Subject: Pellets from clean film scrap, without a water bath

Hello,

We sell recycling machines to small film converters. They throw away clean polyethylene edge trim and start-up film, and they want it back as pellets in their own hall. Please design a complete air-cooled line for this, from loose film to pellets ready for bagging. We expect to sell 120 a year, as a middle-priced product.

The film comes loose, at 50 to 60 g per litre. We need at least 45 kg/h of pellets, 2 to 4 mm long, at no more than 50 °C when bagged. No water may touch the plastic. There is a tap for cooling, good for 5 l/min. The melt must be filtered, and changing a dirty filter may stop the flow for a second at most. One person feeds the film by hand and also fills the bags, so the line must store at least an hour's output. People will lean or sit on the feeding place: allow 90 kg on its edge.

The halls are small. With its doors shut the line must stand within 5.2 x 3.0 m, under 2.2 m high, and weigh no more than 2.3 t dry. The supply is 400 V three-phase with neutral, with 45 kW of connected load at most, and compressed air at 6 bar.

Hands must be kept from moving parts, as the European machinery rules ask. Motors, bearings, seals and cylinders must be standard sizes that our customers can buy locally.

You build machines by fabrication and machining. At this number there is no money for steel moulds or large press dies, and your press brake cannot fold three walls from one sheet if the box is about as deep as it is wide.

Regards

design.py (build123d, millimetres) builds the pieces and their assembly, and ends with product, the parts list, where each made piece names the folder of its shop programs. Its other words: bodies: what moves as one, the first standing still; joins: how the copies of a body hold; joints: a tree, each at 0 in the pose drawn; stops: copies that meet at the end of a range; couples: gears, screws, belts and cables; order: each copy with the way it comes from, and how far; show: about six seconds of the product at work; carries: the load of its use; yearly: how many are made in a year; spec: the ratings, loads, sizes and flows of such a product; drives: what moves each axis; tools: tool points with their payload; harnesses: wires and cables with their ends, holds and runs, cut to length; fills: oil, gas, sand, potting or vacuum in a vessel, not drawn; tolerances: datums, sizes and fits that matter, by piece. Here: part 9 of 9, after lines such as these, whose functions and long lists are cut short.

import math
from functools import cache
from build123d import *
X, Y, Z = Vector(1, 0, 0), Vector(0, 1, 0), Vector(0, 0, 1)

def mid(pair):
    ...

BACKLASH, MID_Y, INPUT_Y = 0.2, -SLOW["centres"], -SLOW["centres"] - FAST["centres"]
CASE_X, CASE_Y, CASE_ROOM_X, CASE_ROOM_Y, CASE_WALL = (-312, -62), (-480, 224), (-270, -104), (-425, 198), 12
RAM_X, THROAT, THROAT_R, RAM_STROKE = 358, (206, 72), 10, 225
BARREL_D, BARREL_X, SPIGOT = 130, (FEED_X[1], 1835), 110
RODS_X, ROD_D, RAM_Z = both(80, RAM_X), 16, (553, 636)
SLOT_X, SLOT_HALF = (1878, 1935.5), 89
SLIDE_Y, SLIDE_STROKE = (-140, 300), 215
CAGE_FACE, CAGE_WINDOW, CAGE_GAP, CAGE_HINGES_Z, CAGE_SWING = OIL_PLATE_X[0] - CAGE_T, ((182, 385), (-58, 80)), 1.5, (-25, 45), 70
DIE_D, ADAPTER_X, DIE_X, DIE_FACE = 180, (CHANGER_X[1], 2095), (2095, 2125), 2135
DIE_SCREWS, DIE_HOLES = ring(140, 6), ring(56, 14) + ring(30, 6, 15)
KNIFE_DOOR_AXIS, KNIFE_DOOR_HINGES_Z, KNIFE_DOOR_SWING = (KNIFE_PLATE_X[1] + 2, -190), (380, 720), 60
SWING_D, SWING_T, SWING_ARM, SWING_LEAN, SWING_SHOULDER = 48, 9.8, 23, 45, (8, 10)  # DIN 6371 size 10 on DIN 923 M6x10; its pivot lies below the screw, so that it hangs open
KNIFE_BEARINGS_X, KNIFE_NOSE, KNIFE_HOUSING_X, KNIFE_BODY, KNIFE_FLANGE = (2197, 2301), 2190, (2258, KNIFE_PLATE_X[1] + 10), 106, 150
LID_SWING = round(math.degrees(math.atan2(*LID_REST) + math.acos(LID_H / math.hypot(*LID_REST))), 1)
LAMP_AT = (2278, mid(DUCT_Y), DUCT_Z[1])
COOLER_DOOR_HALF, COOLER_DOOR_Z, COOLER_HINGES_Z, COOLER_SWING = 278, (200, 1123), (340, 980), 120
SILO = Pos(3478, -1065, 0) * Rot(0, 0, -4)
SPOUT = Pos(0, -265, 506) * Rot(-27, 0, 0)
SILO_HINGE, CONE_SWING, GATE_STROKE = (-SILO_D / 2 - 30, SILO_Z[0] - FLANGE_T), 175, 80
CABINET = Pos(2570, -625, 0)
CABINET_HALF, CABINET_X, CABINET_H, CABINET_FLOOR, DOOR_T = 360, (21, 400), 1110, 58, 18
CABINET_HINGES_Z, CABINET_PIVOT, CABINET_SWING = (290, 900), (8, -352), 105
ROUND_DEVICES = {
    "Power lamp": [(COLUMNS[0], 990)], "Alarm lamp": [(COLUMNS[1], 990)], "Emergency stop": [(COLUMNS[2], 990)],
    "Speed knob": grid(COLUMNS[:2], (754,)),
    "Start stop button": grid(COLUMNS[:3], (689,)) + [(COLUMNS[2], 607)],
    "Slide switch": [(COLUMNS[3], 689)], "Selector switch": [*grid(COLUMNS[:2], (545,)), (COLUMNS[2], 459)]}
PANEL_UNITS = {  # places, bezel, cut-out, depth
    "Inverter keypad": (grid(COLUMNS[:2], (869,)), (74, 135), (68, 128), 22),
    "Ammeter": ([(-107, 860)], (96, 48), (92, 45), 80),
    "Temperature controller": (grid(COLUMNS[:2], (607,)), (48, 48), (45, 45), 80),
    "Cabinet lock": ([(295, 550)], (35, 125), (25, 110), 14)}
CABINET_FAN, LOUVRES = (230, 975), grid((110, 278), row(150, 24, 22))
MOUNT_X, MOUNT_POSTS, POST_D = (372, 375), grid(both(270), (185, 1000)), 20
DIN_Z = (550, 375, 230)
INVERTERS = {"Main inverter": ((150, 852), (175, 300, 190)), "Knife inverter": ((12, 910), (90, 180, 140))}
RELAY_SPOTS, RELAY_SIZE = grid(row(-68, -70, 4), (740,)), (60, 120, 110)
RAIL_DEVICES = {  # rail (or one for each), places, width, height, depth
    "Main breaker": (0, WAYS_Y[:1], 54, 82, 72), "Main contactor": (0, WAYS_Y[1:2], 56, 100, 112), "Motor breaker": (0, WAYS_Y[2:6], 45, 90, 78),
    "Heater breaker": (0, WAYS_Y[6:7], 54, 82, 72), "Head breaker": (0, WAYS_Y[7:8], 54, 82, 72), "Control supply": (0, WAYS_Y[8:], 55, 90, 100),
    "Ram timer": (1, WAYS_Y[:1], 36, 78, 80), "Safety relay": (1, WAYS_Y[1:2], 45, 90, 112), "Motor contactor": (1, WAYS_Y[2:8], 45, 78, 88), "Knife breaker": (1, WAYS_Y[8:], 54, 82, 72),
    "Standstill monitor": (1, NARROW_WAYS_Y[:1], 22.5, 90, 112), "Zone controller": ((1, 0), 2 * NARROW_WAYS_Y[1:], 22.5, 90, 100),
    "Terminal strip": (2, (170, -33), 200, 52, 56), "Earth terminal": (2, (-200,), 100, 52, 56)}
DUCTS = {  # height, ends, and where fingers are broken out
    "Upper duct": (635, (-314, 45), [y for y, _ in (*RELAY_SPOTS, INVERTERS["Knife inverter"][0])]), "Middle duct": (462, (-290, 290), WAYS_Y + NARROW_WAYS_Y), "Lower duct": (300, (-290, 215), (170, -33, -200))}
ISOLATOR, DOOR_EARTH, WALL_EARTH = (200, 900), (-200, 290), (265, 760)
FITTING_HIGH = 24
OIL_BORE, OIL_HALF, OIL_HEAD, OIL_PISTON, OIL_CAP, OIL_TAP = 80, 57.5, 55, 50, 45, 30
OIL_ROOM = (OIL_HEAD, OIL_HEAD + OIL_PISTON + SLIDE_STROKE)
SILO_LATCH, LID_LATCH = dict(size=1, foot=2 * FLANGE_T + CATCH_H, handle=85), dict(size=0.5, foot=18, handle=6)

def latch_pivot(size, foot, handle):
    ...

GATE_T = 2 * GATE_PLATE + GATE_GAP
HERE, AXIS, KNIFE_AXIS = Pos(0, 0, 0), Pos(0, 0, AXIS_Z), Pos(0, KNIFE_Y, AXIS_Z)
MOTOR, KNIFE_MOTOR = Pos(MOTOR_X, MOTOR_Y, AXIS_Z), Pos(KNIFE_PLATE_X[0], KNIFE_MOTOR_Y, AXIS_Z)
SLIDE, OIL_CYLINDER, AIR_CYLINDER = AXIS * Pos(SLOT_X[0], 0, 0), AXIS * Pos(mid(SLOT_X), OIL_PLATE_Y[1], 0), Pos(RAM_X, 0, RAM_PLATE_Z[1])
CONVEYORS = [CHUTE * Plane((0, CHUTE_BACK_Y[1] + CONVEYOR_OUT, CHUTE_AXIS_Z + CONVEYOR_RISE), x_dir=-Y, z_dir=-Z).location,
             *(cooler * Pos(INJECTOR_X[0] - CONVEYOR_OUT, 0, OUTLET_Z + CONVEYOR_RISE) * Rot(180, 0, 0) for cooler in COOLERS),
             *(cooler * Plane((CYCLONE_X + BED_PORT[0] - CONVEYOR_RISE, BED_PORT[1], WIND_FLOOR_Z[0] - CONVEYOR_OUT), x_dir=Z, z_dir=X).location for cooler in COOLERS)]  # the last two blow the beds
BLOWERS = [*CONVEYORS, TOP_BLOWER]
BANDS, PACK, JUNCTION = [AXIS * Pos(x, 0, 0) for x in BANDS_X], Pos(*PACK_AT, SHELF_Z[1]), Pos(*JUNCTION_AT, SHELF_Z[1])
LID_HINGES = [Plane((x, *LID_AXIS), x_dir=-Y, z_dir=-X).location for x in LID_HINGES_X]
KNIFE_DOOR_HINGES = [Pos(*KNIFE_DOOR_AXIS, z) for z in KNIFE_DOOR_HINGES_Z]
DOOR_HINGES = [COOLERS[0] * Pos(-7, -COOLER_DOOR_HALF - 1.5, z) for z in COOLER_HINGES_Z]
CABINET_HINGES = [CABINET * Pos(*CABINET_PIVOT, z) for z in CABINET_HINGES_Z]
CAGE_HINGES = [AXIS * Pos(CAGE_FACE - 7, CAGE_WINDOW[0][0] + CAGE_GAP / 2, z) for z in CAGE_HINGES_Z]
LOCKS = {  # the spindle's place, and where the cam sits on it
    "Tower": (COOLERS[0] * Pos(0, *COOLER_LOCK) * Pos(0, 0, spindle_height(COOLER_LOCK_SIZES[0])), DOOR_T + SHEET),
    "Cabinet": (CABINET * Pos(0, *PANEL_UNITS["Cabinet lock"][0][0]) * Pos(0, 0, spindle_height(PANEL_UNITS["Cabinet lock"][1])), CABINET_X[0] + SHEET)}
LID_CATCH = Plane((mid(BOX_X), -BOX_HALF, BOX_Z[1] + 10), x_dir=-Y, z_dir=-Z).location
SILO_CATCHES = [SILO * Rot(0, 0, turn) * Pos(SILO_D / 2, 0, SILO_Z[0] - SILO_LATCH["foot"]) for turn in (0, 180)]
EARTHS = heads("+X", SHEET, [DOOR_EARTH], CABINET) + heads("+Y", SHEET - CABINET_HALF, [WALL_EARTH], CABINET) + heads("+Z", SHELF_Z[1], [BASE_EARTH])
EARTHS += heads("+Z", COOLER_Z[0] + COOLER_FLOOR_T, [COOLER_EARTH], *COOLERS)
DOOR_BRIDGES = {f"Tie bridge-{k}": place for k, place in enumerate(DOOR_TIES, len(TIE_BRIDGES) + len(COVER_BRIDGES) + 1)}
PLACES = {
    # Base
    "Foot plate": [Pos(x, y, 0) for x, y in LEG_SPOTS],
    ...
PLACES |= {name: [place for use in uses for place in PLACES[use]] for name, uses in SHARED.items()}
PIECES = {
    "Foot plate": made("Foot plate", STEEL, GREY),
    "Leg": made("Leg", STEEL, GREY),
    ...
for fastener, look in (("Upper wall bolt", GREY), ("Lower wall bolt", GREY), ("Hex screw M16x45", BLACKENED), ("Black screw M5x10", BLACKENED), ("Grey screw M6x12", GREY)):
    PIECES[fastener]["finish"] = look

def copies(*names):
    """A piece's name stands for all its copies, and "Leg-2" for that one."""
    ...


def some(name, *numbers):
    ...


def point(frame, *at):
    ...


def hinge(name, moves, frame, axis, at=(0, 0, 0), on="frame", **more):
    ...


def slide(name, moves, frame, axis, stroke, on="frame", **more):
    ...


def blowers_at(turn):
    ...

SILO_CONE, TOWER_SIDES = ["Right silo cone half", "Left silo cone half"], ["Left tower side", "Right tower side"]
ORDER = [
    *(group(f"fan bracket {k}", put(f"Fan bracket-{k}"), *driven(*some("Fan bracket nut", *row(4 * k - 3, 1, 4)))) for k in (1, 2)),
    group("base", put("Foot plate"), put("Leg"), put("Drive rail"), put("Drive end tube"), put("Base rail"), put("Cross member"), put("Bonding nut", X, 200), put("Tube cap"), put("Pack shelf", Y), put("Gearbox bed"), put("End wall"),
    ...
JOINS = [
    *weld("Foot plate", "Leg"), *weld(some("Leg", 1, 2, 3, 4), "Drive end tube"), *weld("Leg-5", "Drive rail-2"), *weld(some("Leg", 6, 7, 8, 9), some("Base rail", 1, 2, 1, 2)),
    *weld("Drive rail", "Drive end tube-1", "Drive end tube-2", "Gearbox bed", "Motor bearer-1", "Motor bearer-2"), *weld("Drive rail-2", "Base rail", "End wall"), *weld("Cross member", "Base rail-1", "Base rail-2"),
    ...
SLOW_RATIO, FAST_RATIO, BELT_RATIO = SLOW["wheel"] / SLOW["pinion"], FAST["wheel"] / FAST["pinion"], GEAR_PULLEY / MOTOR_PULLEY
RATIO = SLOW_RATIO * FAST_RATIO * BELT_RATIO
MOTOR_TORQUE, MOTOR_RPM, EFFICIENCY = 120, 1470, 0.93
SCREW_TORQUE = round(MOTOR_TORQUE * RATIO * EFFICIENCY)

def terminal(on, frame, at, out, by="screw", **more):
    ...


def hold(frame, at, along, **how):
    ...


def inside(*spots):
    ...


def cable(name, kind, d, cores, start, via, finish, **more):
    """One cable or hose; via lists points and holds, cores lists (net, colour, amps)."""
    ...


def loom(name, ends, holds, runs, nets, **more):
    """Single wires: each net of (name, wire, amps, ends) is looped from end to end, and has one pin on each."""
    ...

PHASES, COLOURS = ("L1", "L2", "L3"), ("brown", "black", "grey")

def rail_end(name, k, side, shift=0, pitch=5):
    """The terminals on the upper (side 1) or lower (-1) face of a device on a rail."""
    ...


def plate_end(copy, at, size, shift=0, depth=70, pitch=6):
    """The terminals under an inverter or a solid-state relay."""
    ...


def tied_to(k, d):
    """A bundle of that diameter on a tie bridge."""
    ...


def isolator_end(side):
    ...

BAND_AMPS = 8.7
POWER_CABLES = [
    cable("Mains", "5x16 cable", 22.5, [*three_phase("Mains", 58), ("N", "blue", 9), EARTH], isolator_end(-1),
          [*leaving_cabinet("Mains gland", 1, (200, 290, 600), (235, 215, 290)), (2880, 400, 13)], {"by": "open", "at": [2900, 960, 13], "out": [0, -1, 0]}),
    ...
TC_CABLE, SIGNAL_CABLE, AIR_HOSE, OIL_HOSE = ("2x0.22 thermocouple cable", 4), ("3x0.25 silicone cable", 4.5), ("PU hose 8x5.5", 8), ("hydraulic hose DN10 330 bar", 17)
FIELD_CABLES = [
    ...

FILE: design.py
    *(cable(name, *OIL_HOSE, [], terminal("Power pack-1", PACK, (130, y, 232), X, "fitting"), via, terminal("Changer cylinder-1", OIL_CYLINDER, (0, port, -OIL_HALF), -Z, "fitting"))
      for name, y, port, via in (("Slide in oil", -20, OIL_HEAD / 2 + 5, [(1730, 375, 300), (1870, 445, 290)]), ("Slide out oil", 20, OIL_ROOM[1] + OIL_CAP / 2, [(1720, 450, 310), (1860, 700, 280)])))]


def heavy(name, nets, wire, amps, start, finish, *via):
    return loom(name, {"a": start, "b": finish}, {}, [(("a", *inside(*via), "b"), {"dressed": True})], [(net, wire, amps, "a b") for net in nets], after="Isolator switch-1")


def shoulder_end(name):
    rail, ys, _, height, depth = RAIL_DEVICES[name]
    return terminal(f"{name}-1", CABINET, (MOUNT_X[0] - 0.7 * depth, ys[0], DIN_Z[rail] - height / 2 + 10), -X, row=[0, 1, 0], pitch=16)


def named(prefix):
    return [prefix + phase for phase in PHASES]


MAIN_WIRES = [
    heavy("Incomer", named("Q"), "16 mm2 black", 58, isolator_end(1), rail_end("Main breaker", 1, 1, pitch=17), (200, 315, 990), (315, 290, 990), (340, 280, 760), (340, 250, 650)),
    heavy("Main link", named(""), "16 mm2 black", 47, shoulder_end("Main breaker"), shoulder_end("Main contactor"), (245, 250, DIN_Z[0] - 31), (245, 180, DIN_Z[0] - 40)),
    heavy("Inverter feed", named("K"), "10 mm2 black", 34, rail_end("Main contactor", 1, 1, pitch=17), plate_end("Main inverter-1", *INVERTERS["Main inverter"], 50, 90, 14)),
    loom("Neutral and earth", {"a": terminal("Isolator switch-1", CABINET, (ISOLATOR[0] + 35, CABINET_HALF - 30, ISOLATOR[1] - 20), X, row=[0, 1, 0], pitch=12), "b": rail_end("Terminal strip", 1, 1, 88, 10)}, {},
         [(("a", *inside((300, 332, 800), (320, 328, 420), (335, 305, 310)), "b"), {})], [("N", "10 mm2 blue", 9, "a b"), ("PE", "16 mm2 green-yellow", 0, "a b")], after="Isolator switch-1")]


def panel_loom():
    """The wires on the mounting plate, in its ducts, and over the hinge to the door."""
    x, riser = MOUNT_X[0] - 32, -325
    ends = {"Q0": rail_end("Main breaker", 1, -1), "K0": rail_end("Main contactor", 1, -1), "G": rail_end("Control supply", 1, -1), "KT": rail_end("Ram timer", 1, 1), "KS": rail_end("Safety relay", 1, 1),
            "KM": rail_end("Standstill monitor", 1, 1, pitch=3), "T3": rail_end("Zone controller", 1, 1, pitch=3), "T4": rail_end("Zone controller", 2, -1, pitch=3),
            **{f"Q{k}": rail_end("Motor breaker", k, -1) for k in range(1, 5)}, "Q5": rail_end("Heater breaker", 1, -1), "Q6": rail_end("Head breaker", 1, -1), "Q7": rail_end("Knife breaker", 1, 1),
            **{f"K{k}": rail_end("Motor contactor", k, 1) for k in range(1, 7)},
            "X1": rail_end("Terminal strip", 1, 1, pitch=4), "X2": rail_end("Terminal strip", 2, 1, pitch=4), "XE": rail_end("Earth terminal", 1, 1),
            **{f"V{k}": plate_end(f"Solid state relay-{k}", at, RELAY_SIZE, depth=55) for k, at in enumerate(RELAY_SPOTS, 1)},
            "U1": plate_end("Main inverter-1", *INVERTERS["Main inverter"], -55, 90, 3), "U2": plate_end("Knife inverter-1", *INVERTERS["Knife inverter"], depth=70, pitch=4),
            "fan": terminal("Cabinet fan-1", CABINET, (CABINET_FAN[0], 20 - CABINET_HALF, CABINET_FAN[1] - 60), -Z, "lead"),
            "E1": {"on": "Earth stud-1", "by": "ring M6", "at": point(EARTHS[0], 0, 0, 1), "out": [0, 0, 1]}, "E2": {"on": "Earth stud-2", "by": "ring M6", "at": point(EARTHS[1], 0, 0, 1), "out": [1, 0, 0]}}
    holds, runs = {}, []

    def trunk(start, stations, place, along, how, **held):
        """Stations of (place, the ends that leave there) along one straight."""
        for spot, leaving in stations:
            if not held and spot == stations[-1][0] and " " not in leaving:
                return runs.append(((start, point(CABINET, *place(spot)), leaving), how))
            key = f"n{len(holds)}"
            holds[key] = hold(CABINET, place(spot), along, **held)
            runs.append(((start, key), how))
            runs.extend(((key, name), {"cover": "ties"} if name[0] == "U" else {} if held else {"dressed": True}) for name in leaving.split())
            start = key
        return start

    tied, wrapped, on_door = {"dressed": True, "cover": "ties"}, {"dressed": True, "cover": "grey spiral"}, dict(by="glue", on="Cabinet door-1")
    holds |= {name: hold(CABINET, (x, riser, z), Z) for name, (z, *_) in zip(("high", "middle", "low"), DUCTS.values())}
    runs += [(("low", "middle"), tied), (("middle", "high"), tied), (("high", "E2"), {}), (("high", "fan"), {})]
    for start, duct, leaving in (("low", "Lower duct", ["XE", "X2", "X1"]), ("high", "Upper duct", ["V4", "V3", "V2", "V1", "U2 U1"]),
                                 ("middle", "Middle duct", ["G Q7", "T3 T4", *(f"Q{k} K{k}" for k in range(6, 0, -1)), "K0 KS", "KM", "Q0 KT"])):
        z, _, ways = DUCTS[duct]
        trunk(start, list(zip(sorted(ways), leaving)), lambda y: (x, y, z), Y, {"dressed": True, "in": f"{duct}-1"})

    door = {"H1": (1, 0), "H2": (2, 1), "S0": (3, 2), "R1": (4, 0), "R2": (5, 1), "S1": (6, 0), "S2": (7, 1), "S3": (8, 2), "S4": (9, 2), "A1": (10, 3), "A2": (11, 0), "A3": (12, 1), "A4": (13, 2)}
    spots = [spot for places in ROUND_DEVICES.values() for spot in places]
    facing = (-1, 1, 1, 1)  # each column's terminals face its trunk
    for key, (k, column) in door.items():
        y, z = spots[k - 1]
        ends[key] = terminal(f"Contact block-{k}", CABINET, (35, y + 15 * facing[column], z), Y * facing[column], row=[0, 0, 1])
    for key, name, k, side in (("P1", "Inverter keypad", 1, -1), ("P2", "Inverter keypad", 2, 1), ("T1", "Temperature controller", 1, -1), ("T2", "Temperature controller", 2, 1), ("PA", "Ammeter", 1, 1)):
        places, _, (width, height), depth = PANEL_UNITS[name]
        y, z = places[k - 1]
        at, out = ((depth - 10, y + side * 22, z - height / 2), -Z) if name == "Inverter keypad" else ((depth - 20, y + side * width / 2, z), Y * side)
        ends[key] = terminal(f"{name}-{k}", CABINET, at, out, row=[1, 0, 0], pitch=4)
    holds |= {"wall": tied_to(1, 17), "door": tied_to(2, 17)}
    runs += [(("high", *inside((250, -335, 800), (150, -340, 840)), "wall"), {"dressed": True, "cover": "grey sleeve"}), (("wall", *inside((80, -320, 560), (35, -320, 410)), "door"), {"cover": "grey spiral"}), (("door", "E1"), {})]
    foot = trunk("door", [(-190, "")], lambda y: (11, y, 400), Y, wrapped, **on_door)
    trunk(foot, [(650, "A1")], lambda z: (6, -142, z), Z, tied, **on_door)
    foot = trunk(foot, [(-90, "")], lambda y: (11, y, 400), Y, wrapped, **on_door)
    trunk(foot, [(435, "A4"), (570, "S4"), (650, "S3"), (790, "PA"), (950, "S0")], lambda z: (7.5, -38, z), Z, tied, **on_door)
    trunk(foot, [(505, "A2 A3"), (565, "T1 T2"), (650, "S1 S2"), (715, "R1 R2"), (765, "P1 P2"), (950, "H1 H2")], lambda z: (8.5 if z < 900 else 5.5, 63, z), Z, tied, **on_door)

    nets = []
    for phase in PHASES:
        nets += [(phase, "10 mm2 black", 23, "Q0 Q5"), (phase, "2.5 mm2 black", 7.7, "Q5 Q6"), ("K" + phase, "2.5 mm2 black", 15, "K0 Q1 Q2 Q3 Q4 Q7"), ("Q7" + phase, "1.5 mm2 black", 3, "Q7 U2")]
        for k, amps in enumerate((2.3, 3.2, 3.2, 3.4), 1):
            nets += [(f"Q{k}{phase}", "1.5 mm2 black", amps, f"Q{k} K{k}"), (f"M{k}{phase}", "1.5 mm2 black", amps, f"K{k} X1")]
        for k, wire, amps in ((1, "6 mm2 black", 17.4), (2, "1.5 mm2 black", 6.7)):
            zone = 3 if (k, phase) == (2, "L3") else k
            nets += [(f"Q{4 + k}{phase}", wire, amps, f"Q{4 + k} K{4 + k}"), (f"V{zone}{phase}", wire, amps, f"K{4 + k} V{zone}")]
            nets += [(f"Z{zone}{phase}", "4 mm2 black", BAND_AMPS, "V1 X1") if k == 1 else (f"Z{zone}{phase}", wire, amps, f"V{zone} X1")]
        if phase != "L3":
            nets += [("V1" + phase, "4 mm2 black", BAND_AMPS, "V1 V4"), ("Z4" + phase, "4 mm2 black", BAND_AMPS, "V4 X1")]
        nets += [("M6" + phase, "0.75 mm2 black", 0.1, "U2 KM")]
    nets += [("Q6L1", "0.75 mm2 red", 1, chain) for chain in ("Q6 G fan", "Q6 T3 T4", "G T1 T2 PA")] + [("N", "0.75 mm2 light blue", 1, chain) for chain in ("X1 G fan", "X1 T3 T4", "G T1 T2 PA")]
    nets += [("Fan1", "0.75 mm2 red", 0.15, "T1 X1"), ("Fan2", "0.75 mm2 red", 0.15, "T4 X1"), *(("PE", f"{mm2} mm2 green-yellow", 0, chain) for mm2, chain in ((10, "X1 XE U1"), (6, "XE E2"), (2.5, "E2 E1"), (2.5, "U1 U2")))]
    control = [("24V", "G KS KM"), ("24V", "G X2"), ("24V", "G H1"), ("0V", "G K6 K5 K4 K3 K2 K1 T3 T4 K0 KS KM KT"), ("0V", "G X2"), ("0V", "G V4 V3 V2 V1 U2 U1"), ("0V", "G PA T1 T2 R1 R2 P1 P2 H1 H2"),
               ("Stop out", "KS S0"), ("Stop", "S0 X2"), ("Stop feed", "X2 KS"), ("Drives on", "KT KS K0 U1"), ("Drives on", "KT A1 S4 S3 S2 S1"), ("Alarm", "U1 H2"), ("Pressure", "X2 U1"), ("Current", "U1 PA"),
               ("Screw start", "S1 U1"), ("Screw hold", "S1 T1"), ("Melting hot", "T1 T4"), ("Barrel hot", "T4 U1"), ("Knife start", "S2 U2"), ("Knife hold", "S2 T2"), ("Die soaked", "T2 U2"), ("Release", "S2 KM"), ("Unlock", "KM X2"),
               ("Blowers run", "S3 K3 K2 K1"), ("Blowers hold", "S3 K3"), ("Pump run", "S4 K4"), ("Pump hold", "S4 K4"),
               ("Screw running", "U1 A4"), ("Ram auto", "A4 KT"), ("Ram valve", "KT X2"), ("Ram up", "X2 KT"), ("Ram down", "X2 KT"), ("Slide out", "A1 X2"), ("Slide in", "A1 X2")]
    for k, limit in ((1, "Limit1"), (2, "Limit3")):
        control += [(limit, f"X2 A{k + 1}"), (f"Heat on {k}", f"A{k + 1} K{4 + k}"), (f"Reference{k}", f"U{k} R{k}"), (f"Speed{k}", f"R{k} U{k}"), *((f"Keypad {core}{k}", f"P{k} U{k}") for core in ("supply", "A", "B"))]
    for zone, controller in ((1, "T1"), (2, "T3"), (3, "T2"), (4, "T4")):  # the melting zone and the die are set on the door
        control += [(f"Pulse{zone}", f"{controller} V{zone}"), (f"TC{zone}+", f"X2 {controller}"), (f"TC{zone}-", f"X2 {controller}")]  # the last two are type K extension wire
    return loom("Panel", ends, holds, runs, nets + [(net, "0.5 mm2 blue", 0.5, chain) for net, chain in control], after="@door")


DOOR_SCREWS_LOOSE, WASHERS_OPEN = {f"door screw {k}": 360 for k in (1, 2, 3)}, {f"swing washer {k}": 180 - SWING_LEAN for k in (1, 2, 3)}
HARNESSES = [*POWER_CABLES, *FIELD_CABLES, *MAIN_WIRES, panel_loom()]

product = {
    "name": "Air-cooled plastic film pelletizing line, 75 mm extruder",
    "yearly": 120,
    "pieces": PIECES,
    "bodies": {
        "frame": copies("Base rail"),
        "screw": copies("Output shaft", "Output wheel", "Output key", "Output spacer", "Output bearing inner", "Thrust bearing inner", "Thrust ring", "Extruder screw", "Screw key", "Draw rod", "Draw washer", "Draw nut"),
        "middle shaft": copies("Middle shaft", "Middle wheel", "Middle key", "Middle bearing inner"),
        "input shaft": copies("Input shaft", "Input bearing inner", "Gearbox pulley", "Pulley key-2", "Pulley washer-2", "Pulley lock washer-2", "Pulley bolt-2"),
        "motor shaft": copies("Main motor shaft", "Motor pulley", "Pulley key-1", "Pulley washer-1", "Pulley lock washer-1", "Pulley bolt-1"),
        "ram": copies("Ram", "Ram piston", "Ram lock nut", "Guide rod", "Guide rod nut"),
        "slide": copies("Slide plate", "Breaker plate", "Breaker pin", "Screen pack", "Screen ring", "Cartridge heater", "Cartridge set screw", "Changer piston", "Rod lock nut"),
        "knife door": copies("Knife plate", "Barrel hinge eye half", *DOOR_BRIDGES, "Knife housing", "Knife housing screw", "Knife quill", "Quill lock nut", "Knife housing cap", "Knife seal", "Knife cap screw", "Knife bearing outer", "Wave washer",
                             "Knife motor", "Knife motor bolt", "Knife motor nut", "Knife belt", "Knife belt guard", "Belt guard screw", "Lid interlock", "Interlock screw", "Shoulder screw", "Knife bearing spacer"),
        **{f"door screw {k}": copies(f"Knife door screw-{k}") for k in (1, 2, 3)},
        **{f"swing washer {k}": [f"Swing washer-{k}"] for k in (1, 2, 3)},
        "knife": copies("Knife shaft", "Knife bearing inner", "Knife key-1", "Knife key-2", "Knife hub", "Hub set screw", "Knife", "Knife pin", "Knife lock washer", "Knife screw", "Knife pulley-1", "Pulley set screw-1"),
        "knife motor shaft": copies("Knife motor shaft", "Knife key-3", "Knife pulley-2", "Pulley set screw-2"),
        **{f"impeller {k}": [copy] for k, copy in enumerate(copies("Conveying impeller", "Blower impeller"), 1)},
        "lamp": copies("Lamp arm"),
        "lid latch": copies("Lid latch lever"),
        "lid": copies("Cutter lid", "Lid nut", "Sight pane", "Sight ring", "Sight screw", "Lid keeper", "Lid tongue", "Tongue screw", *some("Hinge eye half", 1, 2)),

        "tower door": copies("Tower door", "Tower lock", *some("Hinge eye half", 3, 4)),
        "changer door": copies("Changer door", "Door switch actuator", *some("Door switch screw", 3, 4), *some("Hinge eye half", 5, 6)),
        "cabinet door": copies("Cabinet door", "Cabinet hinge eye half", "Contact block", "Tie bridge-2", "Earth stud-1", "Earth nut-1", "Door buffer", *ROUND_DEVICES, *PANEL_UNITS),
        **{f"{door.lower()} lock": copies(f"{door} lock handle", f"Lock cam-{k}", f"Cam lock washer-{k}", f"Cam screw-{k}") for k, door in enumerate(LOCKS, 1)},
        **{f"silo latch {k}": [f"Silo latch lever-{k}", f"Silo latch grip-{k}"] for k in (1, 2)},
        "cone": copies(*SILO_CONE, "Silo flange-2", "Silo catch", "Gate plate", "Gate spacer", "Spout", "Cone hinge lug"),
        "gate": copies("Gate blade")},
    "joins": JOINS,
    "joints": [
        hinge("screw", "screw", AXIS, X),
        hinge("middle shaft", "middle shaft", AXIS, X, (mid(CASE_X), MID_Y, 0)),
        hinge("input shaft", "input shaft", AXIS, X, (mid(CASE_X), INPUT_Y, 0)),
        hinge("motor shaft", "motor shaft", MOTOR, X),
        slide("ram", "ram", AIR_CYLINDER, Z, RAM_STROKE),
        slide("screen slide", "slide", AXIS * Pos(mid(SLOT_X), 0, 0), -Y, SLIDE_STROKE),
        hinge("changer door", "changer door", CAGE_HINGES[0], Z, range=[0, CAGE_SWING], lifts_off=True, holds_by="hand"),  # the switch's magnet keeps it shut
        hinge("knife door", "knife door", KNIFE_DOOR_HINGES[0], -Z, range=[0, KNIFE_DOOR_SWING], after={"lamp": 120, "lid latch": 70, "lid": LID_SWING, **DOOR_SCREWS_LOOSE, **WASHERS_OPEN}, holds_by=["Knife plate-1", "Cutter frame-1"]),
        *({**hinge(name, name, place, Z, range=[0, 10.5 * 360], comes_out=True), "type": "screw", "pitch": 1.5} for name, place in zip(DOOR_SCREWS_LOOSE, PLACES["Knife door screw"])),
        *(hinge(f"swing washer {k}", f"swing washer {k}", place, Z, on="knife door", range=[0, 278], after={f"door screw {k}": 360}, holds_by=copies(f"Swing washer-{k}", f"Knife door screw-{k}")) for k, place in enumerate(PLACES["Swing washer"], 1)),
        hinge("knife", "knife", KNIFE_AXIS, X, (mid(KNIFE_BEARINGS_X), 0, 0), on="knife door"),
        hinge("knife motor shaft", "knife motor shaft", KNIFE_MOTOR, X, on="knife door"),
        *(hinge(f"blower {k + 1}", f"impeller {k + 1}", frame, Y) for k, frame in enumerate(BLOWERS)),
        hinge("lamp", "lamp", Pos(*LAMP_AT), Z, range=[0, 120], holds_by=["Lamp base-1", "Lamp arm-1"]),  # its neck also bends
        hinge("lid latch", "lid latch", LID_CATCH, -Y, (latch_pivot(**LID_LATCH)[0], 0, latch_pivot(**LID_LATCH)[1]), range=[0, 70], holds_by="hand"),  # it snaps over centre
        hinge("lid", "lid", LID_HINGES[0], Z, range=[0, LID_SWING], after={"lamp": 120, "lid latch": 70}, holds_by="hand"),
        hinge("tower door", "tower door", DOOR_HINGES[0], Z, range=[0, COOLER_SWING], after={"tower lock": 90}, lifts_off=True, holds_by=["Lock cam-1", "Tower door stop-1"]),
        hinge("cabinet door", "cabinet door", CABINET_HINGES[0], Z, range=[0, CABINET_SWING], after={"cabinet lock": 90}, lifts_off=True, holds_by=["Lock cam-2", "Cabinet shell-1"]),
        *(hinge(f"{door.lower()} lock", f"{door.lower()} lock", spindle, -X, on=f"{door.lower()} door", range=[0, 90], holds_by=[f"{door} lock-1", f"{door} lock handle-1"]) for door, (spindle, _) in LOCKS.items()),
        *(hinge(f"silo latch {k + 1}", f"silo latch {k + 1}", frame, -Y, (latch_pivot(**SILO_LATCH)[0], 0, latch_pivot(**SILO_LATCH)[1]), range=[0, 70], holds_by="hand") for k, frame in enumerate(SILO_CATCHES)),  # they snap over centre
        hinge("cone", "cone", SILO, -X, (0, *SILO_HINGE), range=[0, CONE_SWING], after={"silo latch 1": 70, "silo latch 2": 70}, holds_by=["Silo latch lever-1", "Silo catch-1"]),
        slide("gate", "gate", SILO * SPOUT * Pos(0, 0, -GATE_T / 2), -Y, GATE_STROKE, on="cone", comes_out=True, holds_by="hand")],
    "stops": [
        {"joint": "ram", "at": 0, "between": ["Guide rod nut-1", "Ram cylinder plate-1"]}, {"joint": "ram", "at": RAM_STROKE, "between": ["Ram piston-1", "Ram cylinder-1"]},
        *({"joint": "screen slide", "at": end, "between": ["Changer piston-1", "Changer cylinder-1"]} for end in (0, SLIDE_STROKE)),
        {"joint": "changer door", "at": 0, "between": ["Door switch actuator-1", "Door switch-1"]},
        {"joint": "knife door", "at": 0, "between": ["Knife plate-1", "Cutter frame-1"]}, {"joint": "knife door", "at": KNIFE_DOOR_SWING, "between": ["Barrel hinge eye half-1", "Cutter frame-1"]},
        {"joint": "lid", "at": 0, "between": ["Cutter lid-1", "Cutter box-1"]}, {"joint": "lid", "at": LID_SWING, "between": ["Cutter lid-1", "Duct front-1"]},
        {"joint": "tower door", "at": 0, "between": ["Tower door-1", "Tower door stop-1"]}, {"joint": "cabinet door", "at": 0, "between": ["Door buffer-1", "Cabinet shell-1"]},
        {"joint": "cone", "at": 0, "between": ["Silo flange-2", "Silo flange-1"]}, {"joint": "gate", "at": 0, "between": ["Gate blade-1", "Gate spacer-1"]}],
    "couples": [
        {"follows": "middle shaft", "drive": "screw", "ratio": -SLOW_RATIO, "between": ["Middle shaft-1", "Output wheel-1"]},
        {"follows": "input shaft", "drive": "middle shaft", "ratio": -FAST_RATIO, "between": ["Input shaft-1", "Middle wheel-1"]},
        {"follows": "motor shaft", "drive": "input shaft", "between": ["Motor pulley-1", "Gearbox pulley-1"], "belt": "Main belt-1"},
        {"follows": "knife motor shaft", "drive": "knife", "between": ["Knife pulley-2", "Knife pulley-1"], "belt": "Knife belt-1"}],
    "drives": [
        {"joint": "screw", "by": ["Main motor-1", "Main motor shaft-1"], "rated": SCREW_TORQUE, "peak": round(1.5 * SCREW_TORQUE), "speed": round(6 * MOTOR_RPM / RATIO), "brake": False},
        {"joint": "ram", "by": ["Ram cylinder-1", "Ram piston-1"], "rated": 990, "peak": 1180, "speed": 200, "brake": False},  # at 6 bar, up and down; without air the pilot check holds it up
        {"joint": "screen slide", "by": ["Changer cylinder-1", "Changer piston-1"], "rated": 48000, "peak": 80000, "speed": 215, "brake": False},  # pulling at 120 bar, pushing at 160; the accumulator gives the 1.1 l of a stroke in a second, so the bore is shut for 0.3 s
        {"joint": "knife", "by": ["Knife motor-1", "Knife motor shaft-1"], "rated": 7.2, "peak": 11, "speed": 8400, "brake": False},
        *({"joint": f"blower {k}", "by": [f"Conveying blower-{k}", f"Conveying impeller-{k}"], "rated": 1.2, "peak": 1.8, "speed": 36000, "brake": False} for k in range(1, len(CONVEYORS) + 1)),
        {"joint": "blower 6", "by": ["Blower-1", "Blower impeller-1"], "rated": 0.85, "peak": 1.9, "speed": 16800, "brake": False}],
    "tools": [{"on": "Ram-1", "at": [RAM_X, 0, RAM_Z[0]], "payload_kg": 1}],  # the film that clings to the ram
    "carries": [{"on": ["Tray pan-1"], "newtons": 1000}, {"on": copies(*SILO_CONE), "newtons": 1100}],
    "fills": [{"in": "Lower gear case-1", "of": "mineral oil", "litres": 15}],
    "tolerances": {"together": [["Lower gear case", "Upper gear case"]]},  # dowelled, and bored as a pair
    "harnesses": HARNESSES,
    "order": ORDER,
    "show": [
        {"move": {"ram": RAM_STROKE, "screw": -360, "knife": -720, **blowers_at(720)}, "seconds": 1.5, "steady": True},
        {"move": {"ram": 0, "screw": -720, "knife": -1440, **blowers_at(1440), "gate": 70, "cabinet lock": 90, "tower lock": 90}, "seconds": 1.5, "steady": True},
        {"move": {"screen slide": SLIDE_STROKE, "gate": 0, "cabinet door": 90, "tower door": 80}, "seconds": 1.2},
        {"move": {"screen slide": 0, "cabinet door": 0, "tower door": 0}, "seconds": 1},
        {"move": {"lamp": 120, "lid latch": 70, "cabinet lock": 0, "tower lock": 0, **DOOR_SCREWS_LOOSE}, "seconds": 0.6},
        {"move": {"lid": LID_SWING, "changer door": CAGE_SWING, **WASHERS_OPEN}, "seconds": 1},
        {"move": {"knife door": KNIFE_DOOR_SWING}, "seconds": 1}],
    "spec": {
        "grams": 2000000,
        "size": [4670, 2670, 1967], "volts": 400, "watts": 40000,
        "hot": {heater: 220 for heater in copies("Barrel heater", "Heater front half", "Cartridge heater", "Body heater", "Die heater")},
        "work": [{"drive": "ram", "by": "fluid", "out": "ram", "travel": RAM_STROKE, "newtons": 900, "rated": 990},
                 {"drive": "screen slide", "by": "fluid", "out": "screen slide", "travel": SLIDE_STROKE, "newtons": 37000, "rated": 48000}],
        "flows": [{"of": "polyethylene melt", "bar": 200, "in": point(AXIS, BARREL_X[1] + 20, 0, 0), "out": point(AXIS, DIE_FACE - 2, *DIE_HOLES[0]), "bore": 2},
                  {"of": "cooling water", "bar": 3, **{end: point(port, 0, 0, FITTING_HIGH - 2) for end, port in zip(("in", "out"), PLACES["Water fitting"])}, "bore": 3},
                  {"of": "pellets", "bar": 0, "in": point(SILO * SPOUT, 0, 0, 30), "out": point(SILO * SPOUT, 0, 0, -50), "open": {"gate": GATE_STROKE}, "bore": 50}],
        "loads": [{"in": "Barrel-1", "bar": 200}, {"joint": "screw", "newton_metres": SCREW_TORQUE}],
        "mates": [["Main motor-1", "IEC 180M feet"], ["Knife motor-1", "IEC 90 B5 motor"], ["Ram cylinder-1", "ISO cylinder front 50"], ["Feed housing-1", "G1/4 port"]]},
}
